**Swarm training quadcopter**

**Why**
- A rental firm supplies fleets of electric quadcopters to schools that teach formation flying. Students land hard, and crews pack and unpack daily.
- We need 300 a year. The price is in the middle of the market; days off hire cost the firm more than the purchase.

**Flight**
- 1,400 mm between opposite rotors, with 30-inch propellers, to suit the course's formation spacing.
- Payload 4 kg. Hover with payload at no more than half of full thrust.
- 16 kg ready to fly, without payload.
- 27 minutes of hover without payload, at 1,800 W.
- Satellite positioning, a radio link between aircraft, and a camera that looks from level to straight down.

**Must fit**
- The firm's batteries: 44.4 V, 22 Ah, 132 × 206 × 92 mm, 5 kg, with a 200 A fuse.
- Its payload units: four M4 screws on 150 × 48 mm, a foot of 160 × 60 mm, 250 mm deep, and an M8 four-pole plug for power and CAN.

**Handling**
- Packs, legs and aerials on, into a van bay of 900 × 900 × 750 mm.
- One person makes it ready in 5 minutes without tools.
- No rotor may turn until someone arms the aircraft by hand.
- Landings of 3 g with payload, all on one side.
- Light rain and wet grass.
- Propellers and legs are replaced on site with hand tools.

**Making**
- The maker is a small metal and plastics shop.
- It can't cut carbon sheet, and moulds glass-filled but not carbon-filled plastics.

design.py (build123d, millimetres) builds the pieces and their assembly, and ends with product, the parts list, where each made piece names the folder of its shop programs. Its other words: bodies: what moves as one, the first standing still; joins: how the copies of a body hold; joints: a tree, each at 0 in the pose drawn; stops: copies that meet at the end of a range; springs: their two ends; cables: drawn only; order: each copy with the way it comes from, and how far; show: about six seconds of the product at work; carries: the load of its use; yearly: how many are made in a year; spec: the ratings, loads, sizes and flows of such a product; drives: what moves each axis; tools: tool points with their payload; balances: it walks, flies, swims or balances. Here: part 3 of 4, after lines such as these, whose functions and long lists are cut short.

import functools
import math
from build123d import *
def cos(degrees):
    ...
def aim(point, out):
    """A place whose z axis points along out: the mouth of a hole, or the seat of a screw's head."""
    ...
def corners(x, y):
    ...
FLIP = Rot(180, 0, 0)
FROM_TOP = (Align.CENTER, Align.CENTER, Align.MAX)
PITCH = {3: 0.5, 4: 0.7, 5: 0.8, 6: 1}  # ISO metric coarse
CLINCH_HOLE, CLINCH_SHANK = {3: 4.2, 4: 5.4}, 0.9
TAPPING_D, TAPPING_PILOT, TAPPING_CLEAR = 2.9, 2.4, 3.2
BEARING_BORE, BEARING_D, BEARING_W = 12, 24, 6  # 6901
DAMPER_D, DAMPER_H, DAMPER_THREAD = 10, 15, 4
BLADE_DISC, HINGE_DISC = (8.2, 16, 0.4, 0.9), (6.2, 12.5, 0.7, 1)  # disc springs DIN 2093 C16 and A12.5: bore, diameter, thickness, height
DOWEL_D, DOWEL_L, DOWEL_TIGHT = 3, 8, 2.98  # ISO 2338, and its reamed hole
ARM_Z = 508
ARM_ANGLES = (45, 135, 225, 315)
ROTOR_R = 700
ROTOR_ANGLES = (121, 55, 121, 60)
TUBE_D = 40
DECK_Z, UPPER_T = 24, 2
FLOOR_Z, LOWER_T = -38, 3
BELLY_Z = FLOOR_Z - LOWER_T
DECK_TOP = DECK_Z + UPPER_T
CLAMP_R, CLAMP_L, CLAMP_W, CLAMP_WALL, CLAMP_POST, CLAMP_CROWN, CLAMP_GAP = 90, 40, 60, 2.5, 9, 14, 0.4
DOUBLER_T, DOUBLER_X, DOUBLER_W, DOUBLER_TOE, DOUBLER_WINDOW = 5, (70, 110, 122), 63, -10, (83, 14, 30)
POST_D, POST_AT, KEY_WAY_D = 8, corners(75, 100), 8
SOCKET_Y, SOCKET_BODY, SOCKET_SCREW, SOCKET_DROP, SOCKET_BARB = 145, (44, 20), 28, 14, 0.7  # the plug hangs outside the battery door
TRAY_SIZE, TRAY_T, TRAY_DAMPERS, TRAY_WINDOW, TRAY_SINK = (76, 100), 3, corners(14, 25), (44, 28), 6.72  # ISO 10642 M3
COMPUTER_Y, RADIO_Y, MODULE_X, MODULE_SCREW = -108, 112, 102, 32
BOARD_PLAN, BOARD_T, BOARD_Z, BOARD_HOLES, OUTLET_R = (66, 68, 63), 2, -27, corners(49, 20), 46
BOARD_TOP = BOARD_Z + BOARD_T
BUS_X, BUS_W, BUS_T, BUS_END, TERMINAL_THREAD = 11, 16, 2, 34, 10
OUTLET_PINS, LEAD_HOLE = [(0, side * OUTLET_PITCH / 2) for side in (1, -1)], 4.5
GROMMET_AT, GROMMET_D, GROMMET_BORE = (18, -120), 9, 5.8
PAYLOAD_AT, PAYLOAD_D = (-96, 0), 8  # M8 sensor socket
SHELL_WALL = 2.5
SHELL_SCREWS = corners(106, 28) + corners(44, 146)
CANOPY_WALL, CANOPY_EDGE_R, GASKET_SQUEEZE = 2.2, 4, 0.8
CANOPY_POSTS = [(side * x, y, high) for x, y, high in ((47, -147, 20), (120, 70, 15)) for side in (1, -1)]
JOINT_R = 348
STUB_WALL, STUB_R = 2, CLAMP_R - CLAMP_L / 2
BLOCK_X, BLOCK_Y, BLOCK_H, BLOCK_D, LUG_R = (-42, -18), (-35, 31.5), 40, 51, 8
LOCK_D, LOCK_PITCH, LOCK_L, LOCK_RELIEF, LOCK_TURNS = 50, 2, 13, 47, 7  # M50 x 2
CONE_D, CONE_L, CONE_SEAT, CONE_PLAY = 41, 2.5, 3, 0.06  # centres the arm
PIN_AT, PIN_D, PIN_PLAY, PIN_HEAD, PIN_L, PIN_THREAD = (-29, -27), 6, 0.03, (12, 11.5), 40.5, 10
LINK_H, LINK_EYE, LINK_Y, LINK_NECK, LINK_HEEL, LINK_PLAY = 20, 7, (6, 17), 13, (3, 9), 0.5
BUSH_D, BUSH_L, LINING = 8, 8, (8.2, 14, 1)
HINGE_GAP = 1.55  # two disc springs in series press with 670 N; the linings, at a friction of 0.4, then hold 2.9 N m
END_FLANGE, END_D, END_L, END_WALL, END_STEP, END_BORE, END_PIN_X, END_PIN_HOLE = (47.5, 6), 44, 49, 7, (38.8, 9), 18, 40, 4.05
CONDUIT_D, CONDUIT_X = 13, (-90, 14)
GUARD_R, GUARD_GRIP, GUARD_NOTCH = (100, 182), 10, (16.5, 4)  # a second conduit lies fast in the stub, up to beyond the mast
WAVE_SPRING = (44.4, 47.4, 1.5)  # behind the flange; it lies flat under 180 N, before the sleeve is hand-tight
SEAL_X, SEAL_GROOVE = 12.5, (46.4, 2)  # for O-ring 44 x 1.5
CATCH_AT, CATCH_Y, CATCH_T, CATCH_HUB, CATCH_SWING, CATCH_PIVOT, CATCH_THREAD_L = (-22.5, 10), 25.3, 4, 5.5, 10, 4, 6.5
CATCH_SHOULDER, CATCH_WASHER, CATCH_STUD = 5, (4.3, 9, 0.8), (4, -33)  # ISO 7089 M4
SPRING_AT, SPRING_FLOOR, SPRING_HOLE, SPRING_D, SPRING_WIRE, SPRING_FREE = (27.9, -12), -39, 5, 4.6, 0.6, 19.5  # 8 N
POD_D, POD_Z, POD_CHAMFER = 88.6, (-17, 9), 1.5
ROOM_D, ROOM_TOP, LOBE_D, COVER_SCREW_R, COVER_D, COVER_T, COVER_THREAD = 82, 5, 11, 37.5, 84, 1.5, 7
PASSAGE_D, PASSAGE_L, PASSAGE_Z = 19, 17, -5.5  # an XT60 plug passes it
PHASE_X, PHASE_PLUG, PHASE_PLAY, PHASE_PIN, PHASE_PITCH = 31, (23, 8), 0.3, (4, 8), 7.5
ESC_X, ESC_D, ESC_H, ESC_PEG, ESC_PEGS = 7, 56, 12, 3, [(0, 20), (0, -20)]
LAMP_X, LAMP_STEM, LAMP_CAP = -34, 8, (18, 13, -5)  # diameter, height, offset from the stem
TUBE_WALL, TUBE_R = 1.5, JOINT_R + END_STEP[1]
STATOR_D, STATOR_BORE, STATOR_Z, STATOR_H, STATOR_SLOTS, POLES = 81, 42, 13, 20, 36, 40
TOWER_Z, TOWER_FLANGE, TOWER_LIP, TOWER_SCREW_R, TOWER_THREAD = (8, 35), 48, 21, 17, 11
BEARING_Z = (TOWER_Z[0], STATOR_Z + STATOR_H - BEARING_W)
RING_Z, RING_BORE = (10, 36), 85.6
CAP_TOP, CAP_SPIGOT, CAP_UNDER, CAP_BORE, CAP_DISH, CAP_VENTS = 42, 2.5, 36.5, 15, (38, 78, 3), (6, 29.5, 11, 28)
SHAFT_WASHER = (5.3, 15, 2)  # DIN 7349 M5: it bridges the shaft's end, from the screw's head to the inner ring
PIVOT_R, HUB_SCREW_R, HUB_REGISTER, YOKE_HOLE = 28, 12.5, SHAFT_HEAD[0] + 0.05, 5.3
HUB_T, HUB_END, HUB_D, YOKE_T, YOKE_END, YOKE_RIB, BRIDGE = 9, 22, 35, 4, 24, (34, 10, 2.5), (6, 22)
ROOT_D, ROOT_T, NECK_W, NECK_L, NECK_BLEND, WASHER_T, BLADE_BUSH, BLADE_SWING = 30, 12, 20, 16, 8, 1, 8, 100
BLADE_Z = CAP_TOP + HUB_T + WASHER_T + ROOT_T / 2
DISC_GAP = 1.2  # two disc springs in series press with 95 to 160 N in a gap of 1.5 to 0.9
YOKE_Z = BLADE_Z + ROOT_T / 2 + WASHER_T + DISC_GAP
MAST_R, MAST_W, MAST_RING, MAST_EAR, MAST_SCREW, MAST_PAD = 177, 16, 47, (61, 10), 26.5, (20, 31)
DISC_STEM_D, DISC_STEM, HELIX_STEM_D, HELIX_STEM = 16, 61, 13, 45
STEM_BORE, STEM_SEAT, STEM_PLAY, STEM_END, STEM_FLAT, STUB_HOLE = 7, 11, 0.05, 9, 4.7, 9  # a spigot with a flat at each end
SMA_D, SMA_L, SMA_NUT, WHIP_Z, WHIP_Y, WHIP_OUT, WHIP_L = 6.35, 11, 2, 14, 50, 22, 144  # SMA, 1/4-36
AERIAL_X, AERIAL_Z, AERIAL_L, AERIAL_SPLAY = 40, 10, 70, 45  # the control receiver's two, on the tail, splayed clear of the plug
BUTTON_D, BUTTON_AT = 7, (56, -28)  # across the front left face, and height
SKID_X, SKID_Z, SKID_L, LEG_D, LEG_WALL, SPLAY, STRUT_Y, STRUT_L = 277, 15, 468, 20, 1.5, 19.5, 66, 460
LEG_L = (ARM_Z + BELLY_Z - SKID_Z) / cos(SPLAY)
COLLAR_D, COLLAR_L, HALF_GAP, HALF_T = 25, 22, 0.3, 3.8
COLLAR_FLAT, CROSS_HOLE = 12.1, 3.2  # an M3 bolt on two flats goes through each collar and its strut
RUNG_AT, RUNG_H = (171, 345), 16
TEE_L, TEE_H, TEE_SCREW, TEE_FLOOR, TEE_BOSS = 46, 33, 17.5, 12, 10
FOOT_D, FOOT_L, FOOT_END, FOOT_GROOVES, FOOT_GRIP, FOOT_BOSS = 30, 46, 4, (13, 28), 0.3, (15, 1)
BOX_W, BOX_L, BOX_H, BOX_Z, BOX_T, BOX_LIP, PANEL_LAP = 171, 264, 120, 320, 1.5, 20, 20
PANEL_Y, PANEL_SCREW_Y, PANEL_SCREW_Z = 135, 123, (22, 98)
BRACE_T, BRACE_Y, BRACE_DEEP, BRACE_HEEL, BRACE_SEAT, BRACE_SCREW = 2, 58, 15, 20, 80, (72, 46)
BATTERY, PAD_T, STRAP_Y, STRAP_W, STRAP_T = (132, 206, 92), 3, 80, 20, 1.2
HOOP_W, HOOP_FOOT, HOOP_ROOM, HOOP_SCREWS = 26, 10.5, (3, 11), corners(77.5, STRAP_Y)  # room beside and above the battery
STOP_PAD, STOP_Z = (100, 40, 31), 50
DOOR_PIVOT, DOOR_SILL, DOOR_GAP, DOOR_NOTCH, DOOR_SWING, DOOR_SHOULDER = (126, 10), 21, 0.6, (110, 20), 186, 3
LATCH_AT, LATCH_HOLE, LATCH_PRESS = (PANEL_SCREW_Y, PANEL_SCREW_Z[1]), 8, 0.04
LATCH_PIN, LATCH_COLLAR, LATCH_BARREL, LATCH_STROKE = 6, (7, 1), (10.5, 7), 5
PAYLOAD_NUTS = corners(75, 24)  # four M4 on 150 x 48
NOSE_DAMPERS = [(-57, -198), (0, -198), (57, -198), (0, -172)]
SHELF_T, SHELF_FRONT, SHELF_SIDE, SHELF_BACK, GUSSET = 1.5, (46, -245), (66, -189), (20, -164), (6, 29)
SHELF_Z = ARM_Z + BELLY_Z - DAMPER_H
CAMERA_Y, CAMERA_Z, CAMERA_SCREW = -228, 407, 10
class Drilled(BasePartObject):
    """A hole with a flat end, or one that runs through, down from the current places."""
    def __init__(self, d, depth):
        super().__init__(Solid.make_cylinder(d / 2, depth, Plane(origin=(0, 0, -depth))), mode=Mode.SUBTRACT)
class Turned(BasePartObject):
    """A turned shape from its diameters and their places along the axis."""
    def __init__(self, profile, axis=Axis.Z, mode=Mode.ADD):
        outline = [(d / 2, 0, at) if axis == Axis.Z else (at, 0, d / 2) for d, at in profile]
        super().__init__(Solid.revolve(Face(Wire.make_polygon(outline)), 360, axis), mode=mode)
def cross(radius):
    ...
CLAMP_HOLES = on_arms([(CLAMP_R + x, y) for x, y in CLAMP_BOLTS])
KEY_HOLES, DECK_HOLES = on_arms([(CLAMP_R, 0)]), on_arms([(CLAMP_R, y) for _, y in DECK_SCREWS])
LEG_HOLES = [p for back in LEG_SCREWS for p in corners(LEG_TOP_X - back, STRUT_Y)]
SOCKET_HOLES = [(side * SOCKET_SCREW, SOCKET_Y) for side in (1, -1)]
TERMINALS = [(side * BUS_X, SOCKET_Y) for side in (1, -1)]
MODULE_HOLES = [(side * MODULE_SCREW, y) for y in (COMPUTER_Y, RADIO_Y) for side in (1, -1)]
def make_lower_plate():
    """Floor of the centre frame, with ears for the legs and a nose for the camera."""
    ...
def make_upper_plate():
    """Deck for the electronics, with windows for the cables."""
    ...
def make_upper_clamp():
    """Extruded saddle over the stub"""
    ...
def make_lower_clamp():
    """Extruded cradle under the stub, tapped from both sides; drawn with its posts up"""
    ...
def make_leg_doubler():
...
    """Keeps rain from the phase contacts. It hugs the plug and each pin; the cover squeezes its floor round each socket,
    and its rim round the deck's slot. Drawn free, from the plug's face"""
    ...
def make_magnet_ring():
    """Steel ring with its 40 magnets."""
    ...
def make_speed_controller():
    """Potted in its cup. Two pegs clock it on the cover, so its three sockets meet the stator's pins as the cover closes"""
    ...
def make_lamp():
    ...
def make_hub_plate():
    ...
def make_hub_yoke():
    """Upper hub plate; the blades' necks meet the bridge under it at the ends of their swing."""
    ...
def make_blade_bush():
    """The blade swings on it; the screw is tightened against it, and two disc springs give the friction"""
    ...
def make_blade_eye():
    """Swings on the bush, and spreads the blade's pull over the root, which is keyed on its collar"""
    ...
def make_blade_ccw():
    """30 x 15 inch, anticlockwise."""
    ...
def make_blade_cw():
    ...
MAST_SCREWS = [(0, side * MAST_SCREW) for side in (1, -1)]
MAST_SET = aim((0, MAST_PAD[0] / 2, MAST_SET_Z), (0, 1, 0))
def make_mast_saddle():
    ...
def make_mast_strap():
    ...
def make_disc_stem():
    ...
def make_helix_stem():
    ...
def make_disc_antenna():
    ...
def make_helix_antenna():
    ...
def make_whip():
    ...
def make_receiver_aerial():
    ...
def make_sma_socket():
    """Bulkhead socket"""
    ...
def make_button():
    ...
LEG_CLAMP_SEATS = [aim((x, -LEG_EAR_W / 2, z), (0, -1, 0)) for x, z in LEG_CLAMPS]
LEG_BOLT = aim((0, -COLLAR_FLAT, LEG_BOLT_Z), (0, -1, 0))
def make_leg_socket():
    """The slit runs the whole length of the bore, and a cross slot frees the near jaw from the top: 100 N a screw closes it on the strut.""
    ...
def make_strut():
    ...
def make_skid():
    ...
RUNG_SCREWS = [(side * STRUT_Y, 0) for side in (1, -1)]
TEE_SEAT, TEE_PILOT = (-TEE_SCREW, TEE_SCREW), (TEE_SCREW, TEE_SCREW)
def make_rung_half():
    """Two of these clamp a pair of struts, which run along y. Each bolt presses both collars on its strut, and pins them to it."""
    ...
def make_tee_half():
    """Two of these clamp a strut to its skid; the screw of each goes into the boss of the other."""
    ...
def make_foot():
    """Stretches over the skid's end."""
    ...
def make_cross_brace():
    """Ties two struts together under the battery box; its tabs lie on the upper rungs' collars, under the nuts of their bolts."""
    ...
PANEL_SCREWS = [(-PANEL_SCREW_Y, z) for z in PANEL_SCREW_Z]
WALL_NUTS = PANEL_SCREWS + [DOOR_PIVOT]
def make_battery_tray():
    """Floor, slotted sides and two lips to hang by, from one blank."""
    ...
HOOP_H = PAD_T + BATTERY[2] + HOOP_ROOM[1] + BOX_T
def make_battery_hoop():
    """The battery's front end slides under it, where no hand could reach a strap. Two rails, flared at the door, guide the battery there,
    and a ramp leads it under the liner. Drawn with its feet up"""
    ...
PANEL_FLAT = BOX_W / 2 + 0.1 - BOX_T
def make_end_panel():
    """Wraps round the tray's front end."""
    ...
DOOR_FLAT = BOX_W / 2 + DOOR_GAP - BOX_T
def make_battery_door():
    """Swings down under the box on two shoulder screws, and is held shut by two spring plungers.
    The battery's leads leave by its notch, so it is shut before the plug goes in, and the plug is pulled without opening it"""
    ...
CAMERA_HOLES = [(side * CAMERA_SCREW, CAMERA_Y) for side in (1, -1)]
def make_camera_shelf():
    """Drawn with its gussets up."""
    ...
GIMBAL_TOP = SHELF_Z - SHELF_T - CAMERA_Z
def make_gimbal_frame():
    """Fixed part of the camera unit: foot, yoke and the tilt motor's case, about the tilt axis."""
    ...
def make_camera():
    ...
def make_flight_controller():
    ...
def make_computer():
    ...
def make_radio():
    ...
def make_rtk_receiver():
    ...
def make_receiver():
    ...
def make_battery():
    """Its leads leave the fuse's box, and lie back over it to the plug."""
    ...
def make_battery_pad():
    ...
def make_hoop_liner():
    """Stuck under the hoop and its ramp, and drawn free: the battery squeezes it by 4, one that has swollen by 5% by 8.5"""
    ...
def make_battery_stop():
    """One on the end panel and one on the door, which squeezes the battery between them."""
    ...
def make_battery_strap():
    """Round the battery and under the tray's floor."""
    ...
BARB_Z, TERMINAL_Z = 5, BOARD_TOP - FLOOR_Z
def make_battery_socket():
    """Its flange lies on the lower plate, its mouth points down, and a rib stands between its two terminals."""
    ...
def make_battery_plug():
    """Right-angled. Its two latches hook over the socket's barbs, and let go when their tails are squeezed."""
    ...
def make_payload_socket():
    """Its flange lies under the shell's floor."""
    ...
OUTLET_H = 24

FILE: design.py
def make_arm_outlet():
    """XT60 socket with its plug; two cut corners key it."""
    with BuildPart() as outlet:
        with BuildSketch() as plan:
            Rectangle(8, 15.5)
            chamfer(plan.vertices().group_by(Axis.Y)[0], 2.5)
        extrude(amount=OUTLET_H)
        with Locations(OUTLET_PINS):
            Cylinder(LEAD_HOLE / 2 - 0.1, BOARD_T + 1, align=FROM_TOP)
    return outlet.part


def make_damper():
    with BuildPart() as damper:
        Turned([(0, 0), (DAMPER_D, 0), (DAMPER_D, 4), (DAMPER_D - 2, DAMPER_H / 2), (DAMPER_D, DAMPER_H - 4), (DAMPER_D, DAMPER_H), (0, DAMPER_H)])
        with Locations(Pos(0, 0, DAMPER_H), FLIP):
            Drilled(3, DAMPER_THREAD)
    return damper.part


def make_soft_damper():
    """A hollow bellows between two threaded ends. Four, of 0.4 N/mm each, carry the tray's 140 g with all six modes under 25 Hz; the rotors hover at 42."""
    end, waist = DAMPER_THREAD + 0.5, DAMPER_H / 2
    outside = [(3, 0), (DAMPER_D, 0), (DAMPER_D, end - 1.5), (DAMPER_D - 2, end), (DAMPER_D + 4, waist)]
    inside = [(3, DAMPER_THREAD), (DAMPER_D - 4.2, end), (DAMPER_D + 1.8, waist)]
    with BuildPart() as damper:
        Turned(outside + [(d, DAMPER_H - z) for d, z in outside[-2::-1] + inside] + inside[-2::-1])
    return damper.part


# ---------------------------------------------------------------- standard parts
def ring(bore, d, high):
    with BuildPart() as part:
        Turned([(bore, 0), (d, 0), (d, high), (bore, high)])
    return part.part


def screw(d, length, head, key):
    """A shank under a turned head with a hexagon socket."""
    with BuildPart() as part:
        Turned([(0, -length), (0.77 * d, -length), (d, 0.12 * d - length), (d, 0), *head, (0, head[-1][1])])
        with BuildSketch(Plane.XY.offset(head[-1][1])):
            RegularPolygon(key / 2, 6, major_radius=False)
        extrude(amount=-0.55 * head[-1][1], mode=Mode.SUBTRACT)
    return part.part


def cap_screw(d, length):
    """ISO 4762"""
    head, key = {3: (5.5, 2.5), 4: (7, 3), 5: (8.5, 4), 6: (10, 5)}[d]
    return screw(d, length, [(head, 0), (head, 0.9 * d), (0.9 * head, d)], key)


def button_screw(d, length):
    """ISO 7380"""
    return screw(d, length, [(1.9 * d, 0), (1.9 * d, 0.08 * d), (1.72 * d, 0.22 * d), (0.85 * d, 0.55 * d)], {3: 2, 4: 2.5, 5: 3}[d])

def countersunk_screw(length):
    """ISO 10642, M3"""
    with BuildPart() as part:
        Turned([(0, -length), (2.4, -length), (3, 0.3 - length), (3, (3 - TRAY_SINK) / 2), (TRAY_SINK, 0), (0, 0)])
        with BuildSketch():
            RegularPolygon(1, 6, major_radius=False)
        extrude(amount=-1.1, mode=Mode.SUBTRACT)
    return part.part


def set_screw(d, length):
    """ISO 4026"""
    with BuildPart() as part:
        Turned([(0, -length), (0.77 * d, -length), (d, 0.12 * d - length), (d, 0), (0, 0)])
        with BuildSketch():
            RegularPolygon(d / 4, 6, major_radius=False)
        extrude(amount=-0.65 * d, mode=Mode.SUBTRACT)
    return part.part


def tapping_screw(length):
    with BuildPart() as part:
        Turned([(0, -length), (0.6, -length), (TAPPING_D, 2.3 - length), (TAPPING_D, 0), (5.5, 0), (5.5, 1.4), (3.6, 2.4), (0, 2.4)])
    return part.part


def dowel(d, length):
    with BuildPart() as part:
        Turned([(0, 0), (d - 0.6, 0), (d, 0.6), (d, length - 0.6), (d - 0.6, length), (0, length)])
    return part.part


def shoulder_screw(high):
    with BuildPart() as part:
        Turned([(0, -5), (3, -5), (3, 0), (CATCH_PIVOT, 0), (CATCH_PIVOT, high), (7, high), (7, high + 1.5), (6, high + 2), (0, high + 2)])
        with BuildSketch(Plane.XY.offset(high + 2)):
            RegularPolygon(1, 6, major_radius=False)
        extrude(amount=-1.5, mode=Mode.SUBTRACT)
    return part.part


def latch_body():
    """Pressed into the door's lap once the door hangs; the spring lies inside it."""
    (d, high), shank, bore = LATCH_BARREL, LATCH_HOLE + LATCH_PRESS, LATCH_PIN + 0.1
    room, lip = LATCH_COLLAR[0] + 0.1, LATCH_COLLAR[1] + LATCH_STROKE
    with BuildPart() as part:
        Turned([(bore, -BOX_T), (shank, -BOX_T), (shank, 0), (d, 0), (d, high), (bore, high), (bore, lip), (room, lip), (room, 0), (bore, 0)])
    return part.part


def latch_plunger():
    tip, high = -BOX_T - LATCH_STROKE + 0.5, LATCH_BARREL[1]
    with BuildPart() as part:
        Turned([(0, tip), (LATCH_PIN - 2, tip), (LATCH_PIN, tip + 1), (LATCH_PIN, 0), (LATCH_COLLAR[0], 0), LATCH_COLLAR, (LATCH_PIN, LATCH_COLLAR[1]),
                (LATCH_PIN, high), (8, high), (8, high + 2), (13, high + 3), (13, high + 5), (0, high + 5.5)])
    return part.part


def hexagon(across, high, bore):
    with BuildPart() as part:
        with BuildSketch():
            RegularPolygon(across / 2, 6, major_radius=False)
            Circle(bore / 2, mode=Mode.SUBTRACT)
        extrude(amount=high)
    return part.part


def lock_nut(d):
    """ISO 10511"""
    across, high, collar = {3: (5.5, 2.4, 4), 6: (10, 5.2, 7)}[d]
    with BuildPart() as part:
        add(hexagon(across, high, d))
        Turned([(d, high), (0.94 * across, high), (0.8 * across, collar), (d, collar)])
    return part.part


def clinch_nut(d):
    wide, high = {3: (6.3, 1.5), 4: (7.9, 2)}[d]
    with BuildPart() as part:
        Turned([(d, -CLINCH_SHANK), (CLINCH_HOLE[d], -CLINCH_SHANK), (CLINCH_HOLE[d], 0), (wide, 0), (wide, high), (d, high)])
    return part.part


def disc_spring(bore, d, t, high):
    """Drawn free, rim up, from its narrow face."""
    with BuildPart() as part:
        Turned([(bore, 0), (bore + 0.6, 0), (d, high - t), (d, high), (d - 0.6, high), (bore, t)])
    return part.part


def grommet():
    with BuildPart() as part:
        Turned([(GROMMET_BORE, -1.5), (GROMMET_D, -1.5), (GROMMET_D + 1.2, 0), (GROMMET_D, 0), (GROMMET_D, SHELL_WALL), (GROMMET_D + 3, SHELL_WALL),
                (GROMMET_D + 3, SHELL_WALL + 1.5), (GROMMET_BORE, SHELL_WALL + 1.5)])
    return part.part


def pod_grommet():
    """Slit along one side: it goes round the leads once their plug has passed the bare hole"""
    with BuildPart() as part:
        Turned([(14, 1.5), (PASSAGE_D + 3, 1.5), (PASSAGE_D + 3, 0), (PASSAGE_D + 0.2, 0), (PASSAGE_D + 0.2, -13), (PASSAGE_D - 1, -14.5), (14, -14.5)])
    return part.part


def fold_grommet():
    """Slit as well; it lines the arm end's hole and grips the conduit"""
    seat, lip = END_BORE + 0.2, END_BORE + 1.4
    with BuildPart() as part:
        Turned([(CONDUIT_D, CONE_SEAT - 1.5), (lip, CONE_SEAT - 1.5), (lip, CONE_SEAT), (seat, CONE_SEAT), (seat, END_WALL), (lip, END_WALL),
                (END_BORE - 1, END_WALL + 2), (CONDUIT_D, END_WALL + 2)], Axis.X)
    return part.part


def stub_grommet():
    """Slit; it holds the fixed conduit in the stub. One notch takes the mast's lead, the other drains"""
    with BuildPart() as part:
        with BuildSketch(Plane.YZ):
            Circle(TUBE_D / 2 - STUB_WALL + 0.5)
            Circle(CONDUIT_D / 2, mode=Mode.SUBTRACT)
            with PolarLocations(GUARD_NOTCH[0] + 1, 2, 90):
                SlotCenterToCenter(2, GUARD_NOTCH[1], mode=Mode.SUBTRACT)
        extrude(amount=GUARD_GRIP)
    return part.part


def mast_grommet():
    """Lines the cable hole in the stub, under a mast"""
    bore, seat, inside, outside = STEM_BORE - 0.5, STUB_HOLE + 0.2, TUBE_D / 2 - STUB_WALL - 0.7, TUBE_D / 2
    with BuildPart() as part:
        Turned([(bore, inside - 1), (seat - 1, inside - 1), (seat + 0.6, inside), (seat, inside), (seat, outside), (seat + 0.6, outside), (seat + 0.6, outside + 0.4),
                (bore, outside + 0.4)])
    return part.part


def o_ring():
    with BuildPart() as part:
        Torus((END_D + 1.5) / 2, 0.75)
    return part.part


# ---------------------------------------------------------------- places
BODY = Pos(0, 0, ARM_Z)
ARMS = [BODY * Rot(0, 0, angle) for angle in ARM_ANGLES]
JOINTS = [arm * Pos(JOINT_R, 0, 0) for arm in ARMS]
LINK_FACES = [joint * Pos(*PIN_AT) * Rot(turn, 0, 0) * Pos(0, 0, LINK_H / 2) for joint in JOINTS for turn in (0, 180)]  # upper, lower
PODS = [arm * Pos(ROTOR_R, 0, 0) for arm in ARMS]
ROTORS = [pod * Rot(0, 0, turn - angle) for pod, turn, angle in zip(PODS, ROTOR_ANGLES, ARM_ANGLES)]
BLADES = [rotor * Rot(0, 0, half) * Pos(PIVOT_R, 0, BLADE_Z) for rotor in ROTORS for half in (0, 180)]
MASTS = [arm * Pos(MAST_R, 0, 0) for arm in ARMS[2:]]
LEGS = [Rot(0, 0, turn) * Pos(SKID_X, 0, SKID_Z) * Rot(0, -SPLAY, 0) for turn in (0, 180)]
STRUTS = [leg * Pos(0, side * STRUT_Y, 0) for leg in LEGS for side in (1, -1)]
HALVES = [Location(Plane((0, 0, 0), (0, side, 0), (side, 0, 0))) for side in (1, -1)]  # outboard, inboard
RUNGS = [leg * Pos(0, 0, along) for leg in LEGS for along in RUNG_AT]
DOUBLERS = [arm * Pos(0, 0, FLOOR_Z + k % 2 * DOUBLER_T) * Rot(k % 2 * 180, 0, 0) for k, arm in enumerate(ARMS)]  # every second is turned over
ENDS = [Rot(0, 0, turn) for turn in (0, 180)]  # front, rear
UPRIGHT = Location(Plane((0, 0, 0), (-1, 0, 0), (0, 1, 0)))
BOX = Pos(0, 0, BOX_Z)
CAMERA = Pos(0, CAMERA_Y, CAMERA_Z)
TRAY_Z = DECK_TOP + DAMPER_H
POST_H = ARM_Z + BELLY_Z - BOX_Z - BOX_H


def above(points, z, frame=BODY):
    return [frame * Pos(p[0], p[1], z) for p in points]


def below(points, z, frame=BODY):
    return [place * FLIP for place in above(points, z, frame)]


def wall_seats(points, x):
    """On the right of the box, then on the left."""
    return [BOX * aim((side * x, y, z), (side, 0, 0)) for side in (1, -1) for y, z in points]


LATCHES = wall_seats([LATCH_AT], DOOR_FLAT + 2 * BOX_T)
HOOP = BOX * Pos(0, -STRAP_Y, BOX_T + HOOP_H) * Rot(0, 180, 0)


if __name__ == "__main__":
    m3x5, m3x6, m3x8, m3x30, m3x35 = [button_screw(3, length) for length in (5, 6, 8, 30, 35)]
    m3x12_cap, m3x16_cap, m4x12_cap = cap_screw(3, 12), cap_screw(3, 16), cap_screw(4, 12)
    m4x16, pin = button_screw(4, 16), dowel(DOWEL_D, DOWEL_L)
    tapping, nut, clinch_m3, clinch_m4 = tapping_screw(9.5), lock_nut(3), clinch_nut(3), clinch_nut(4)

    def copies(piece, places):
        return [place * piece for place in places]

    assembly = Compound(children=[
        BODY * Pos(0, 0, BELLY_Z) * make_lower_plate(),  # Lower plate-1
        BODY * Pos(0, 0, DECK_Z) * make_upper_plate(),  # Upper plate-1
        BODY * make_body_shell(),  # Body shell-1
        BODY * make_canopy(),  # Canopy-1
        BODY * make_gasket(),  # Canopy gasket-1
        BODY * Pos(*GROMMET_AT, FLOOR_Z) * grommet(),  # Grommet-1
        *copies(tapping, below(SHELL_SCREWS, BELLY_Z)),  # Shell screw
        *copies(hexagon(5.5, CANOPY_POSTS[0][2], 3), above(CANOPY_POSTS[:2], DECK_TOP)),  # Front canopy post
        *copies(hexagon(5.5, CANOPY_POSTS[2][2], 3), above(CANOPY_POSTS[2:], DECK_TOP)),  # Rear canopy post
        *copies(m3x8, below(CANOPY_POSTS, DECK_Z)),  # Canopy post screw
        *copies(m3x8, [BODY * Pos(x, y, DECK_TOP + high + CANOPY_WALL) for x, y, high in CANOPY_POSTS]),  # Canopy screw
        *copies(make_leg_doubler(), DOUBLERS),  # Leg doubler
        *copies(make_lower_clamp(), [arm * Pos(CLAMP_R, 0, 0) * FLIP for arm in ARMS]),  # Lower clamp
        *copies(make_upper_clamp(), [arm * Pos(CLAMP_R, 0, 0) for arm in ARMS]),  # Upper clamp
        *copies(m4x16, below(CLAMP_HOLES, BELLY_Z)),  # Floor screw
        *copies(cap_screw(4, 35), above(CLAMP_HOLES, DECK_Z)),  # Clamp bolt
        *copies(button_screw(4, 12), above(DECK_HOLES, DECK_TOP)),  # Deck screw
        *copies(button_screw(4, 6), above(KEY_HOLES, DECK_Z)),  # Key screw

        BODY * Pos(0, 0, BOARD_Z) * make_power_board(),  # Power board-1
        *copies(tapping, above(BOARD_HOLES, BOARD_TOP)),  # Board screw
        *copies(make_arm_outlet(), [arm * Pos(OUTLET_R, 0, BOARD_TOP) for arm in ARMS]),  # Arm outlet
        *copies(make_bus_bar(), above(TERMINALS, BOARD_TOP)),  # Bus bar
        *copies(cap_screw(6, 10), above(TERMINALS, BOARD_TOP + BUS_T)),  # Terminal screw
        BODY * Pos(0, SOCKET_Y, FLOOR_Z) * make_battery_socket(),  # Battery socket-1
        *copies(m3x8, below(SOCKET_HOLES, BELLY_Z)),  # Socket screw
        BODY * Pos(0, SOCKET_Y, FLOOR_Z - SOCKET_DROP) * make_battery_plug(),  # Battery plug-1
        BODY * Pos(*PAYLOAD_AT, FLOOR_Z) * make_payload_socket(),  # Payload socket-1
        BODY * Pos(*PAYLOAD_AT, FLOOR_Z + SHELL_WALL) * hexagon(11, 2.5, PAYLOAD_D),  # Payload socket nut-1
        *copies(make_soft_damper(), above(TRAY_DAMPERS, DECK_TOP)),  # Tray damper
        *copies(m3x5, below(TRAY_DAMPERS, DECK_Z)),  # Mount screw
        *copies(countersunk_screw(6), above(TRAY_DAMPERS, TRAY_Z + TRAY_T)),  # Tray screw
        BODY * Pos(0, 0, TRAY_Z) * make_controller_tray(),  # Controller tray-1
        BODY * Pos(0, 0, TRAY_Z + TRAY_T) * make_flight_controller(),  # Flight controller-1
        BODY * Pos(0, COMPUTER_Y, DECK_TOP) * make_computer(),  # Companion computer-1
        BODY * Pos(0, RADIO_Y, DECK_TOP) * make_radio(),  # Mesh radio-1
        *copies(m3x6, below(MODULE_HOLES, DECK_Z)),  # Module screw
        BODY * Pos(MODULE_X, 0, DECK_TOP) * make_rtk_receiver(),  # RTK receiver-1
        BODY * Pos(-MODULE_X, 0, DECK_TOP) * make_receiver(),  # Control receiver-1
        BODY * BUTTON_SEAT * make_button(),  # Stop button-1
        BODY * BUTTON_SEAT * Pos(0, 0, -SHELL_WALL * cos(NOSE_LEAN)) * FLIP * hexagon(10, 2, BUTTON_D),  # Button nut-1
        *copies(make_sma_socket(), [BODY * seat * Pos(0, 0, -SHELL_WALL) for seat in SMA_SEATS]),  # Antenna socket
        *copies(hexagon(8, SMA_NUT, SMA_D), [BODY * seat for seat in SMA_SEATS]),  # Antenna nut
        *copies(make_whip(), [BODY * seat * Pos(0, 0, SMA_NUT) for seat in WHIP_SEATS]),  # Whip antenna
        *copies(make_receiver_aerial(), [BODY * seat * Pos(0, 0, SMA_NUT) * Rot(0, 0, -side * AERIAL_SPLAY) for seat, side in zip(AERIAL_SEATS, (1, -1))]),  # Receiver aerial

        *copies(make_stub(), [arm * Pos(STUB_R, 0, 0) * Rot(turn, 0, 0) for arm, turn in zip(ARMS, (180, 180, 0, 0))]),  # Stub
        *copies(stub_grommet(), [arm * Pos(GUARD_R[0], 0, 0) for arm in ARMS]),  # Stub grommet
        *copies(make_hinge_socket(), JOINTS),  # Hinge socket
        *copies(m3x5, [joint * seat for joint in JOINTS for seat in HINGE_SCREWS]),  # Hinge screw
        *copies(make_catch(), [joint * Pos(CATCH_AT[0], CATCH_Y + CATCH_T + 0.1, CATCH_AT[1]) * Rot(90, 0, 0) for joint in JOINTS]),  # Catch
        *copies(m3x5, [joint * aim((CATCH_AT[0] + CATCH_STUD[0], CATCH_Y + CATCH_T + 0.1, CATCH_AT[1] + CATCH_STUD[1]), (0, 1, 0)) for joint in JOINTS]),  # Catch stud
        *copies(ring(*CATCH_WASHER), [joint * CATCH_THREAD * Pos(0, 0, CATCH_SHOULDER - CATCH_WASHER[2]) for joint in JOINTS]),  # Catch washer
        *copies(shoulder_screw(CATCH_SHOULDER), [joint * CATCH_THREAD for joint in JOINTS]),  # Catch screw
        *copies(make_catch_spring(), [joint * aim((SPRING_FLOOR, *SPRING_AT), (1, 0, 0)) for joint in JOINTS]),  # Catch spring
        *copies(make_hinge_pin(), [joint * Pos(*PIN_AT, PIN_Z) for joint in JOINTS]),  # Hinge pin
        *copies(pin, [joint * PIN_KEY * Pos(0, 0, -DOWEL_L - 0.3) for joint in JOINTS]),  # Pin key
        *copies(disc_spring(*HINGE_DISC), [joint * Pos(*PIN_AT, -(BLOCK_H + HINGE_GAP) / 2) * Rot(turn, 0, 0) * Pos(0, 0, -HINGE_DISC[3])
                                           for joint in JOINTS for turn in (180, 0)]),  # Hinge spring
        *copies(lock_nut(PIN_D), [joint * Pos(*PIN_AT, -BLOCK_H / 2 - HINGE_GAP) * FLIP for joint in JOINTS]),  # Hinge nut
        *copies(make_hinge_link(), [joint * Pos(*PIN_AT) for joint in JOINTS]),  # Hinge link
        *copies(ring(PIN_D + 0.03, BUSH_D + 0.06, BUSH_L), [face * Pos(0, 0, -BUSH_L - 0.2) for face in LINK_FACES]),  # Hinge bush
        *copies(ring(*LINING), LINK_FACES),  # Friction washer
        *copies(make_arm_end(), JOINTS),  # Arm end
        *copies(fold_grommet(), JOINTS),  # Fold grommet
        *copies(ring(*WAVE_SPRING), [joint * aim((END_FLANGE[1], 0, 0), (1, 0, 0)) for joint in JOINTS]),  # Sleeve spring
        *copies(m4x12_cap, [joint * seat for joint in JOINTS for seat in END_SCREWS]),  # Link screw
        *copies(dowel(4, 8), [joint * END_PIN * Pos(0, 0, -8.2) for joint in JOINTS]),  # Tube pin
        *copies(make_lock_sleeve(), JOINTS),  # Lock sleeve
        *copies(o_ring(), [joint * aim((SEAL_X, 0, 0), (1, 0, 0)) for joint in JOINTS]),  # Sleeve O-ring
        *copies(make_arm_tube(), [arm * Pos(TUBE_R, 0, 0) for arm in ARMS]),  # Arm tube

        *copies(make_pod_base(), PODS),  # Pod base
        *copies(pod_grommet(), [pod * PASSAGE for pod in PODS]),  # Pod grommet
        *copies(m3x16_cap, [place for pod in PODS for place in above(POD_CLAMPS, POD_Z[1], pod)]),  # Pod clamp screw
        *copies(m3x5, [pod * seat for pod in PODS for seat in POD_PINS]),  # Pod pin screw
        *copies(make_pod_cover(), [pod * Pos(0, 0, POD_Z[0] - COVER_T) for pod in PODS]),  # Pod cover
        *copies(m3x6, [place for pod in PODS for place in below(cross(COVER_SCREW_R), POD_Z[0] - COVER_T, pod)]),  # Cover screw
        *copies(make_speed_controller(), [pod * Pos(ESC_X, 0, POD_Z[0]) for pod in PODS]),  # Speed controller
        *copies(make_lamp(), [pod * Pos(LAMP_X, 0, POD_Z[0] - COVER_T) for pod in PODS]),  # Position lamp
        *copies(make_stator_tower(), PODS),  # Stator tower
        *copies(m4x12_cap, [place for pod in PODS for place in below(cross(TOWER_SCREW_R), ROOM_TOP, pod)]),  # Tower screw
        *copies(make_stator(), [pod * Pos(0, 0, STATOR_Z) for pod in PODS]),  # Stator
        *copies(make_phase_boot(), [pod * Pos(PHASE_X, 0, PLUG_FACE) for pod in PODS]),  # Phase boot
        *copies(ring(16.4, BEARING_D, BEARING_W), [pod * Pos(0, 0, z) for pod in PODS for z in BEARING_Z]),  # Bearing outer ring
        *copies(ring(BEARING_BORE, 15.8, BEARING_W), [pod * Pos(0, 0, z) for pod in PODS for z in BEARING_Z]),  # Bearing inner ring
        *copies(make_bearing_spacer(), [pod * Pos(0, 0, BEARING_Z[0] + BEARING_W) for pod in PODS]),  # Bearing spacer
        *copies(make_inner_spacer(), [rotor * Pos(0, 0, BEARING_Z[0] + BEARING_W) for rotor in ROTORS]),  # Inner spacer
        *copies(make_rotor_shaft(), ROTORS),  # Rotor shaft
        *copies(ring(*SHAFT_WASHER), [rotor * Pos(0, 0, BEARING_Z[0]) * FLIP for rotor in ROTORS]),  # Shaft washer
        *copies(button_screw(5, 10), [rotor * Pos(0, 0, BEARING_Z[0] - SHAFT_WASHER[2]) * FLIP for rotor in ROTORS]),  # Shaft screw
        *copies(make_bell_cap(), ROTORS),  # Bell cap
        *copies(make_magnet_ring(), [rotor * Pos(0, 0, RING_Z[0]) for rotor in ROTORS]),  # Magnet ring
        *copies(make_hub_plate(), [rotor * Pos(0, 0, CAP_TOP) for rotor in ROTORS]),  # Hub plate
        *copies(cap_screw(3, 14), [place for rotor in ROTORS for place in above(cross(HUB_SCREW_R), CAP_TOP + HUB_T, rotor)]),  # Hub screw
        *copies(make_hub_yoke(), [rotor * Pos(0, 0, YOKE_Z) for rotor in ROTORS]),  # Hub yoke
        *copies(make_blade_bush(), [blade * Pos(0, 0, -ROOT_T / 2 - WASHER_T) for blade in BLADES]),  # Blade bush
        *copies(ring(BLADE_BUSH + 0.2, 20, WASHER_T), [blade * Pos(0, 0, z) for blade in BLADES for z in (-ROOT_T / 2 - WASHER_T, ROOT_T / 2)]),  # Blade washer
        *copies(disc_spring(*BLADE_DISC), [blade * Pos(0, 0, YOKE_Z - BLADE_Z - DISC_GAP / 2) * Rot(turn, 0, 0) for blade in BLADES for turn in (180, 0)]),  # Disc spring
        *copies(button_screw(5, 30), [blade * Pos(0, 0, YOKE_Z + YOKE_T - BLADE_Z) for blade in BLADES]),  # Blade screw
        *copies(make_blade_eye(), BLADES),  # Blade eye
        *copies(make_blade_ccw(), BLADES[0:2] + BLADES[4:6]),  # Blade CCW
        *copies(make_blade_cw(), BLADES[2:4] + BLADES[6:8]),  # Blade CW

        *copies(mast_grommet(), MASTS),  # Mast grommet
        *copies(make_mast_saddle(), MASTS),  # Mast saddle
        *copies(make_mast_strap(), [mast * FLIP for mast in MASTS]),  # Mast strap
        *copies(m3x16_cap, [place for mast in MASTS for place in above(MAST_SCREWS, MAST_EAR[1], mast)]),  # Mast screw
        *copies(set_screw(3, 5), [mast * MAST_SET * Pos(0, 0, STEM_FLAT + 5 - MAST_PAD[0] / 2) for mast in MASTS]),  # Stem screw
        MASTS[0] * Pos(0, 0, MAST_PAD[1]) * make_disc_stem(),  # Disc stem-1
        MASTS[1] * Pos(0, 0, MAST_PAD[1]) * make_helix_stem(),  # Helix stem-1
        MASTS[0] * Pos(0, 0, MAST_PAD[1] + DISC_STEM) * make_disc_antenna(),  # Disc antenna-1
        MASTS[1] * Pos(0, 0, MAST_PAD[1] + HELIX_STEM) * make_helix_antenna(),  # Helix antenna-1

        *copies(make_leg_socket(), [strut * Pos(0, 0, LEG_L) for strut in STRUTS]),  # Leg socket
        *copies(m4x16, above(LEG_HOLES, FLOOR_Z + DOUBLER_T)),  # Leg screw
        *copies(m3x12_cap, [strut * Pos(0, 0, LEG_L) * seat for strut in STRUTS for seat in LEG_CLAMP_SEATS]),  # Leg clamp screw
        *copies(m3x30, [strut * Pos(0, 0, LEG_L) * LEG_BOLT for strut in STRUTS]),  # Leg bolt
        *copies(nut, [strut * Pos(0, 0, LEG_L) * Rot(0, 0, 180) * LEG_BOLT for strut in STRUTS]),  # Leg nut
        *copies(make_strut(), [strut * Pos(0, 0, TEE_FLOOR) for strut in STRUTS]),  # Strut
        *copies(make_skid(), [leg * Pos(0, SKID_L / 2, 0) * Rot(90, 0, 0) for leg in LEGS]),  # Skid
        *copies(make_foot(), [leg * Rot(0, 0, turn) * Pos(0, SKID_L / 2 + FOOT_END, 0) * Rot(90, 0, 0) for leg in LEGS for turn in (0, 180)]),  # Foot
        *copies(make_tee_half(), [strut * half for strut in STRUTS for half in HALVES]),  # Tee half
        *copies(tapping_screw(13), [strut * half * Pos(*TEE_SEAT, HALF_T) for strut in STRUTS for half in HALVES]),  # Tee screw
        *copies(make_rung_half(), [rung * half for rung in RUNGS for half in HALVES]),  # Rung half
        *copies(m3x30, [place for rung in RUNGS[0::2] for place in above(RUNG_SCREWS, COLLAR_FLAT, rung * HALVES[0])]),  # Lower rung screw
        *copies(nut, [place for rung in RUNGS[0::2] for place in below(RUNG_SCREWS, -COLLAR_FLAT, rung * HALVES[0])]),  # Lower rung nut
        *copies(m3x35, [place for rung in RUNGS[1::2] for place in above(RUNG_SCREWS, COLLAR_FLAT, rung * HALVES[0])]),  # Upper rung screw
        *copies(nut, [place for rung in RUNGS[1::2] for place in below(RUNG_SCREWS, -COLLAR_FLAT - BRACE_T, rung * HALVES[0])]),  # Upper rung nut
        *copies(make_cross_brace(), [end * BOX * Pos(0, -BRACE_Y, 0) * UPRIGHT for end in ENDS]),  # Cross brace
        *copies(m3x6, below(corners(*BRACE_SCREW), -BRACE_T, BOX)),  # Brace screw

        BOX * make_battery_tray(),  # Battery tray-1
        *copies(clinch_m3, above(corners(*BRACE_SCREW), BOX_T, BOX)),  # Floor nut
        *copies(clinch_m3, [seat * FLIP for seat in wall_seats(WALL_NUTS, BOX_W / 2 - BOX_T)]),  # Wall nut
        *copies(clinch_m4, above(PAYLOAD_NUTS, BOX_T, BOX)),  # Payload nut

        *copies(clinch_m4, above(POST_AT, FLOOR_Z)),  # Box nut
        *copies(ring(4.3, POST_D, POST_H), above(POST_AT, BOX_H, BOX)),  # Box spacer
        *copies(cap_screw(4, 35), below(POST_AT, BOX_H - BOX_T, BOX)),  # Box bolt
        BOX * Pos(0, -PANEL_Y, BOX_H / 2) * UPRIGHT * make_end_panel(),  # End panel-1
        *copies(m3x6, wall_seats(PANEL_SCREWS, PANEL_FLAT + 2 * BOX_T)),  # Panel screw
        ENDS[1] * BOX * Pos(0, -PANEL_Y, 0) * UPRIGHT * make_battery_door(),  # Battery door-1
        *copies(shoulder_screw(DOOR_SHOULDER), wall_seats([DOOR_PIVOT], BOX_W / 2 - BOX_T + CLINCH_SHANK)),  # Door screw
        *copies(latch_body(), LATCHES),  # Latch body
        *copies(latch_plunger(), LATCHES),  # Latch plunger
        BOX * Pos(0, 0, BOX_T) * make_battery_pad(),  # Battery pad-1
        BOX * Pos(0, 0, BOX_T + PAD_T) * make_battery(),  # Battery-1
        BOX * Pos(0, STRAP_Y, 0) * make_battery_strap(),  # Battery strap-1
        HOOP * make_battery_hoop(),  # Battery hoop-1
        HOOP * Pos(0, 0, BOX_T) * make_hoop_liner(),  # Hoop liner-1
        *copies(clinch_m3, above(HOOP_SCREWS, 2 * BOX_T, BOX)),  # Hoop nut
        *copies(m3x6, below(HOOP_SCREWS, 0, BOX)),  # Hoop screw
        *copies(make_battery_stop(), [end * BOX * Pos(0, BOX_T - PANEL_Y, STOP_Z) * UPRIGHT for end in ENDS]),  # Battery stop

        *copies(make_damper(), below(NOSE_DAMPERS, BELLY_Z)),  # Camera damper
        *copies(m3x6, above(NOSE_DAMPERS, FLOOR_Z)),  # Damper screw
        *copies(m3x5, below(NOSE_DAMPERS, SHELF_Z - SHELF_T, Pos())),  # Shelf screw
        Pos(0, 0, SHELF_Z) * Rot(0, 180, 0) * make_camera_shelf(),  # Camera shelf-1
        *copies(m3x6, above(CAMERA_HOLES, SHELF_Z, Pos())),  # Camera screw
        CAMERA * make_gimbal_frame(),  # Gimbal frame-1
        CAMERA * make_camera(),  # Camera-1
    ])


# ---------------------------------------------------------------- product
def at(frame, *point):
    return [round(v, 3) for v in (frame * Pos(*point)).position]


def way(frame, *direction):
    return [round(b - a, 6) for a, b in zip(frame.position, (frame * Pos(Vector(direction).normalized())).position)]


def named(piece, count, group=0):
    """The copies of a piece on one arm or leg, where each has so many."""
    return [f"{piece}-{group * count + k + 1}" for k in range(count)]


def one(piece, group=0):
    return f"{piece}-{group + 1}"


def put(copies, direction, travel):
    return {"put": [copies] if isinstance(copies, str) else copies, "from": list(direction), "travel": travel}


def first(copy):
    return {"put": [copy]}


def made(piece, material, finish, **more):
    return {piece: {"folder": piece.lower().replace(" ", "_"), "material": material, "finish": finish, **more}}


def thread(male, d, pitch, start, end):
    return {"male": male, "d": d, "pitch": pitch, "from": list(start), "to": list(end)}


def unit(name, finish, material, grams, threads=None):
    return {"bought": name, "finish": finish, "material": material, "grams": grams, **({"threads": threads} if threads else {})}


def tapped_post(high):
    return unit(f"hexagon spacer M3 x {high}, tapped through", "aluminium", "aluminium 6061-T6", 1, [thread(False, 3, 0.5, (0, 0, 0), (0, 0, high))])


ALLOY, STRONG, SHEET, EXTRUDED, STAINLESS, NYLON = "aluminium 6061-T6", "aluminium 7075-T6", "aluminium 5052-H32", "aluminium 6063-T6", "stainless steel 303", "PA6-GF30"
BLACK, GREY, PLASTIC = "#17181a anodised aluminium", "#35373a anodised aluminium", "#1b1c1e plastic"
MODULE_THREADS = [thread(False, 3, 0.5, (x, 0, 0), (x, 0, 6)) for x in (MODULE_SCREW, -MODULE_SCREW)]
SMA_THREAD = [thread(False, SMA_D, 0.706, (0, 0, 0), (0, 0, 7))]
DAMPER_THREADS = [thread(False, 3, 0.5, (0, 0, 0), (0, 0, DAMPER_THREAD)), thread(False, 3, 0.5, (0, 0, DAMPER_H), (0, 0, DAMPER_H - DAMPER_THREAD))]
MOTOR = "frameless brushless outrunner motor 8120, 120 rpm/V, 44.4 V, 1100 W rated, with a three-pin phase plug for 80 A"
LATCH = "press-in spring plunger latch with knurled shank, 6 mm pin, 5 mm stroke, 8 N"
GIMBAL = "camera with brushless tilt servo motor and encoder, 12 V 4 W"

# Screws in metal threads are set with medium threadlocker; the legs' bolts and the hinge pins have lock nuts.
STANDARD = {
    "ISO7380 M3x5": ["Hinge screw", "Catch stud", "Pod pin screw", "Mount screw", "Shelf screw"], "ISO10642 M3x6": ["Tray screw"],
    "ISO7380 M3x6": ["Module screw", "Cover screw", "Brace screw", "Hoop screw", "Panel screw", "Damper screw", "Camera screw"],
    "ISO7380 M3x8": ["Canopy post screw", "Canopy screw", "Socket screw"],
    "ISO7380 M3x30": ["Leg bolt", "Lower rung screw"], "ISO7380 M3x35": ["Upper rung screw"],
    "ISO7380 M4x6": ["Key screw"], "ISO7380 M4x12": ["Deck screw"], "ISO7380 M4x16": ["Floor screw", "Leg screw"],
    "ISO7380 M5x10": ["Shaft screw"], "ISO7380 M5x30": ["Blade screw"],
    "ISO4762 M3x12": ["Leg clamp screw"], "ISO4762 M3x14": ["Hub screw"], "ISO4762 M3x16": ["Pod clamp screw", "Mast screw"],
    "ISO4762 M4x12": ["Link screw", "Tower screw"], "ISO4762 M4x35": ["Clamp bolt", "Box bolt"], "ISO4762 M6x10": ["Terminal screw"],
    "ISO2338 4x8": ["Tube pin"], "TAPPING 2.9x9.5": ["Shell screw", "Board screw"], "TAPPING 2.9x13": ["Tee screw"],
    "ISO2338 3x8": ["Pin key"], "ISO4026 M3x5": ["Stem screw"], "ISO7089 M4": ["Catch washer"], "ISO10511 M6": ["Hinge nut"],
    "ISO10511 M3": ["Leg nut", "Lower rung nut", "Upper rung nut"], "CLINCH M3": ["Floor nut", "Wall nut", "Hoop nut"], "CLINCH M4": ["Box nut", "Payload nut"],
    "ORING 44x1.5": ["Sleeve O-ring"], "BEARING 6901": ["Bearing outer ring", "Bearing inner ring"]}
FINISHES = {**dict.fromkeys(["Hinge screw", "Damper screw", "Camera screw", "Hub screw", "Blade screw", "Canopy screw", "Leg clamp screw", "Mast screw",
                             "Cover screw", "Catch stud"], "stainless steel"),
            **dict.fromkeys(["Tee screw", "Leg nut", "Lower rung nut", "Upper rung nut", "Catch washer", "Hinge nut"], "blackened steel")}

pieces = {
    **made("Lower plate", ALLOY, BLACK), **made("Upper plate", ALLOY, BLACK), **made("Controller tray", SHEET, BLACK),
    **made("Body shell", NYLON, PLASTIC), **made("Canopy", "ASA", "#f2f4f5 plastic"), **made("Power board", "FR4", "green"),
    **made("Bus bar", "copper", "tin"), **made("Leg doubler", STRONG, BLACK),
    **made("Lower clamp", EXTRUDED, BLACK), **made("Upper clamp", EXTRUDED, BLACK), **made("Stub", ALLOY, BLACK),
    **made("Hinge socket", ALLOY, BLACK, threads=[thread(True, LOCK_D, LOCK_PITCH, (0, 0, 0), (-LOCK_L, 0, 0))]),
    **made("Lock sleeve", EXTRUDED, GREY, threads=[thread(False, LOCK_D, LOCK_PITCH, *[(x, 0, 0) for x in SLEEVE_THREAD])]),
    **made("Hinge link", STRONG, BLACK), **made("Arm end", ALLOY, BLACK),
    **made("Hinge pin", STAINLESS, "stainless steel", threads=[thread(True, PIN_D, PITCH[PIN_D], (0, 0, -PIN_L), (0, 0, PIN_THREAD - PIN_L))]),
    **made("Catch", ALLOY, GREY), **made("Catch spring", "stainless steel 304", "stainless steel"),
    **made("Pod base", ALLOY, BLACK), **made("Pod cover", SHEET, BLACK), **made("Stator tower", ALLOY, "aluminium"),
    **made("Phase boot", "silicone", "#b5482f rubber"), **made("Bearing spacer", ALLOY, "aluminium"), **made("Inner spacer", ALLOY, "aluminium"),
    **made("Rotor shaft", STAINLESS, "stainless steel"), **made("Bell cap", ALLOY, BLACK),
    **made("Hub plate", STRONG, BLACK), **made("Hub yoke", STRONG, BLACK), **made("Blade bush", STAINLESS, "stainless steel"),
    **made("Blade eye", ALLOY, GREY), **made("Blade CCW", NYLON, "#7d8287 plastic"), **made("Blade CW", NYLON, "#7d8287 plastic"),
    **made("Mast saddle", ALLOY, BLACK), **made("Mast strap", ALLOY, BLACK), **made("Disc stem", ALLOY, BLACK), **made("Helix stem", ALLOY, BLACK),
    **made("Leg socket", ALLOY, BLACK), **made("Strut", ALLOY, BLACK), **made("Skid", ALLOY, BLACK), **made("Foot", "rubber EPDM", "black rubber"),
    **made("Tee half", NYLON, PLASTIC), **made("Rung half", NYLON, PLASTIC), **made("Cross brace", SHEET, GREY),
    **made("Battery tray", SHEET, GREY), **made("Battery hoop", SHEET, GREY), **made("End panel", SHEET, GREY), **made("Battery door", SHEET, GREY),
    **made("Camera shelf", SHEET, GREY),
    **{piece: {"bought": name, **({"finish": FINISHES[piece]} if piece in FINISHES else {})} for name, group in STANDARD.items() for piece in group},
    "Arm tube": unit("carbon fibre tube 40 x 37, 3K twill, lacquered, cut to length and drilled", "#232426 plastic", "carbon fibre", 80),
    "Stator": unit(MOTOR, "copper", "electrical steel M270-35A", 420),
    "Magnet ring": unit(MOTOR, "#17181a paint", "steel", 140),
    "Speed controller": unit("potted field-oriented speed controller, 12S, 80 A, CAN, with phase sockets and lamp output", PLASTIC, "PA6", 70),
    "Position lamp": unit("LED position lamp 12 V 1 W", "#e8ecef plastic", "PC", 5),
    "Shaft washer": unit("heavy washer DIN 7349 M5, 5.3 x 15 x 2, 200 HV", "stainless steel", "stainless steel 304", 2.4),
    "Blade washer": unit("polyamide washer 8.2 x 20 x 1", "black plastic", "PA6", 0.3),
    "Disc spring": {**unit("disc spring DIN 2093 C16, 16 x 8.2 x 0.4", "stainless steel", "stainless spring steel 301", 0.5), "flexible": True},
    "Hinge spring": {**unit("disc spring DIN 2093 A12.5, 12.5 x 6.2 x 0.7", "stainless steel", "stainless spring steel 301", 0.5), "flexible": True},
    "Sleeve spring": unit("round-wire wave spring 44.4 x 47.4 x 1.5, three waves, 2.3 high when free", "stainless steel", "stainless spring steel 301", 2),
    "Friction washer": unit("friction washer 8.2 x 14 x 1, moulded brake lining", "#3a332c plastic", "phenolic laminate", 0.2),
    "Hinge bush": unit("polymer plain bearing 6 x 8 x 8", "#c9c4b4 plastic", "acetal (POM)", 0.3),
    "Catch screw": unit("shoulder screw 4 x 5, M3", "stainless steel", "stainless steel 304", 1.2, [thread(True, 3, 0.5, (0, 0, 0), (0, 0, -5))]),
    "Door screw": unit("shoulder screw 4 x 3, M3", "blackened steel", "stainless steel 304", 1, [thread(True, 3, 0.5, (0, 0, 0), (0, 0, -5))]),
    "Latch body": unit(LATCH, "blackened steel", "steel", 3.3), "Latch plunger": unit(LATCH, "blackened steel", "steel", 5.5),
    "Box spacer": unit("round spacer 8 x 4.3 x 27", BLACK, ALLOY, 2.7),
    "Front canopy post": tapped_post(CANOPY_POSTS[0][2]), "Rear canopy post": tapped_post(CANOPY_POSTS[2][2]),
    "Tray damper": unit("silicone bellows damper 14 x 15, 30 Shore A, 0.4 N/mm, M3 both ends", "#4f7fc0 rubber", "silicone", 1.5, DAMPER_THREADS),
    "Camera damper": unit("rubber damper 10 x 15, M3 both ends", "black rubber", "rubber NR", 2, DAMPER_THREADS),
    "Grommet": unit("rubber grommet 5.8 x 9 x 2.5", "black rubber", "rubber EPDM", 0.4),
    "Pod grommet": unit("slit rubber sleeve grommet 14 x 19 x 16", "black rubber", "rubber EPDM", 2.5),
    "Fold grommet": unit("slit rubber grommet 13 x 18 x 4", "black rubber", "rubber EPDM", 1.1),
    "Stub grommet": unit("slit sponge rubber cable grommet 13 x 37 x 10", "black rubber", "foam", 1.8),
    "Mast grommet": unit("rubber sleeve grommet 6.5 x 9 x 4", "black rubber", "rubber EPDM", 0.2),
    "Canopy gasket": unit("self-adhesive sponge lip seal 4 x 3.5, for gaps of 1 to 3", "black rubber", "foam", 4),
    "Flight controller": unit("flight controller with three inertial sensors, barometer, CAN and two supply inputs, 5 V 4 W", "#2b2d31 plastic", "ABS", 90),
    "Companion computer": unit("companion computer 12 V 10 W in an aluminium case", "aluminium", ALLOY, 130, MODULE_THREADS),
    "Mesh radio": unit("mesh network radio 12 V 6 W in an aluminium case", "#2f4f78 paint", ALLOY, 95, MODULE_THREADS),
    "RTK receiver": unit("RTK satellite receiver 5 V 1 W", "#2b2d31 plastic", "ABS", 25),
    "Control receiver": unit("radio control receiver with two aerial sockets, 5 V 0.5 W", "#2b2d31 plastic", "ABS", 12),
    "Disc antenna": unit("satellite antenna with compass, CAN, 5 V, its lead with a JST SH plug", "#3b3e42 plastic", "ASA", 48),
    "Helix antenna": unit("helical RTK antenna, its lead with an MMCX plug", PLASTIC, "ASA", 24),
    "Whip antenna": unit("elbow whip antenna, SMA", PLASTIC, "ABS", 16, SMA_THREAD),
    "Receiver aerial": unit("elbow antenna 2.4 GHz, SMA", PLASTIC, "ABS", 9, SMA_THREAD),
    "Antenna socket": unit("SMA bulkhead socket", "brass", "brass C360", 3, [thread(True, SMA_D, 0.706, (0, 0, 0), (0, 0, SMA_L))]),
    "Antenna nut": unit("SMA panel nut 1/4-36", "blackened steel", "brass C360", 0.5, [thread(False, SMA_D, 0.706, (0, 0, 0), (0, 0, SMA_NUT))]),
    "Stop button": unit("sealed push button switch M7, lit", "#b3141c plastic", "PA6", 4, [thread(True, BUTTON_D, 0.75, (0, 0, 0), (0, 0, -7))]),
    "Button nut": unit("panel nut M7 x 0.75", "brass", "brass C360", 1, [thread(False, BUTTON_D, 0.75, (0, 0, 0), (0, 0, 2))]),
    "Arm outlet": unit("XT60 connector pair, 60 A", "yellow plastic", "PA6", 7),
    "Payload socket": unit("M8 panel socket, 4 poles, 60 V 4 A, for power and CAN", "brass", "brass C360", 6, [thread(True, PAYLOAD_D, 1, (0, 0, 0), (0, 0, 12))]),
    "Payload socket nut": unit("panel nut M8 x 1", "brass", "brass C360", 1, [thread(False, PAYLOAD_D, 1, (0, 0, 0), (0, 0, 2.5))]),
    "Battery socket": unit("anti-spark panel socket, 10 mm contacts, 250 A continuous, M6 terminals", PLASTIC, "PA6", 65,
                           [thread(False, 3, 0.5, (x, 0, 0), (x, 0, 5)) for x, _ in SOCKET_HOLES]
                           + [thread(False, 6, 1, (x, 0, TERMINAL_Z), (x, 0, TERMINAL_Z - TERMINAL_THREAD)) for x, _ in TERMINALS]),
    "Battery plug": unit("latching anti-spark angle plug, 10 mm contacts, 250 A continuous", PLASTIC, "PA6", 60),
    "Battery": unit("lithium polymer battery 12S 44.4 V 22 Ah with 200 A fuse, protection board and thermistor", "#101113 plastic", "lithium polymer", 5000),
    "Battery stop": unit("self-adhesive block of firm EVA foam, 100 x 40 x 31", "black rubber", "foam", 10),
    "Battery pad": unit("self-adhesive foam pad 3 mm", "black rubber", "foam", 12),
    "Hoop liner": unit("self-adhesive soft sponge pad 100 x 50 x 15, with a slippery film face", "black rubber", "foam", 7),
    "Battery strap": unit("hook-and-loop webbing strap 20 mm", "black fabric", "fabric", 10),
    "Gimbal frame": unit(GIMBAL, BLACK, ALLOY, 45, [thread(False, 3, 0.5, (x, 0, GIMBAL_TOP), (x, 0, GIMBAL_TOP - 5.5)) for x, _ in CAMERA_HOLES]),
    "Camera": unit(GIMBAL, PLASTIC, "ABS", 28),
}

ON_ARM = {"Hinge link": 1, "Hinge bush": 2, "Friction washer": 2, "Arm end": 1, "Link screw": 2, "Fold grommet": 1, "Sleeve spring": 1, "Tube pin": 1,
          "Arm tube": 1, "Pod base": 1, "Pod grommet": 1, "Pod clamp screw": 2, "Pod pin screw": 2, "Pod cover": 1, "Cover screw": 4, "Speed controller": 1,
          "Position lamp": 1, "Stator tower": 1, "Tower screw": 4, "Stator": 1, "Phase boot": 1, "Bearing outer ring": 2, "Bearing spacer": 1}
ON_ROTOR = {"Rotor shaft": 1, "Bearing inner ring": 2, "Inner spacer": 1, "Shaft washer": 1, "Shaft screw": 1, "Bell cap": 1, "Magnet ring": 1, "Hub plate": 1,
            "Hub screw": 4, "Hub yoke": 1, "Blade bush": 2, "Blade washer": 4, "Disc spring": 4, "Blade screw": 2}
STOWED = 86  # each blade, folded along its arm

bodies, joints, stops, springs, drives = {"frame": ["Lower plate-1"], "camera": ["Camera-1"]}, [], [], [], []
joins = [[part, ground, "glue"] for part, ground in (  # all by adhesive tape
    ("Canopy gasket-1", "Body shell-1"), ("Flight controller-1", "Controller tray-1"), ("RTK receiver-1", "Upper plate-1"),
    ("Control receiver-1", "Upper plate-1"), ("Battery pad-1", "Battery tray-1"), ("Hoop liner-1", "Battery hoop-1"),
    ("Battery stop-1", "End panel-1"), ("Battery stop-2", "Battery door-1"))]
joins += [["Battery plug-1", "Battery socket-1", "snap"],
          ["Battery strap-1", "Battery-1", "tie"],  # closed by hook and loop
          ["Disc antenna-1", "Disc stem-1", "glue"], ["Helix antenna-1", "Helix stem-1", "glue"],
          *[[bar, "Power board-1", "solder"] for bar in named("Bus bar", 2)],
          *[[nut, "Battery tray-1", "press"] for nut in named("Floor nut", 4) + named("Wall nut", 6) + named("Payload nut", 4)],
          *[[latch, "Battery door-1", "press"] for latch in named("Latch body", 2)],
          *[[nut, "Battery hoop-1", "press"] for nut in named("Hoop nut", 4)],
          *[[nut, "Lower plate-1", "press"] for nut in named("Box nut", 4)]]
stub_steps, arm_steps, propeller_steps, stow = [], [], [], {}
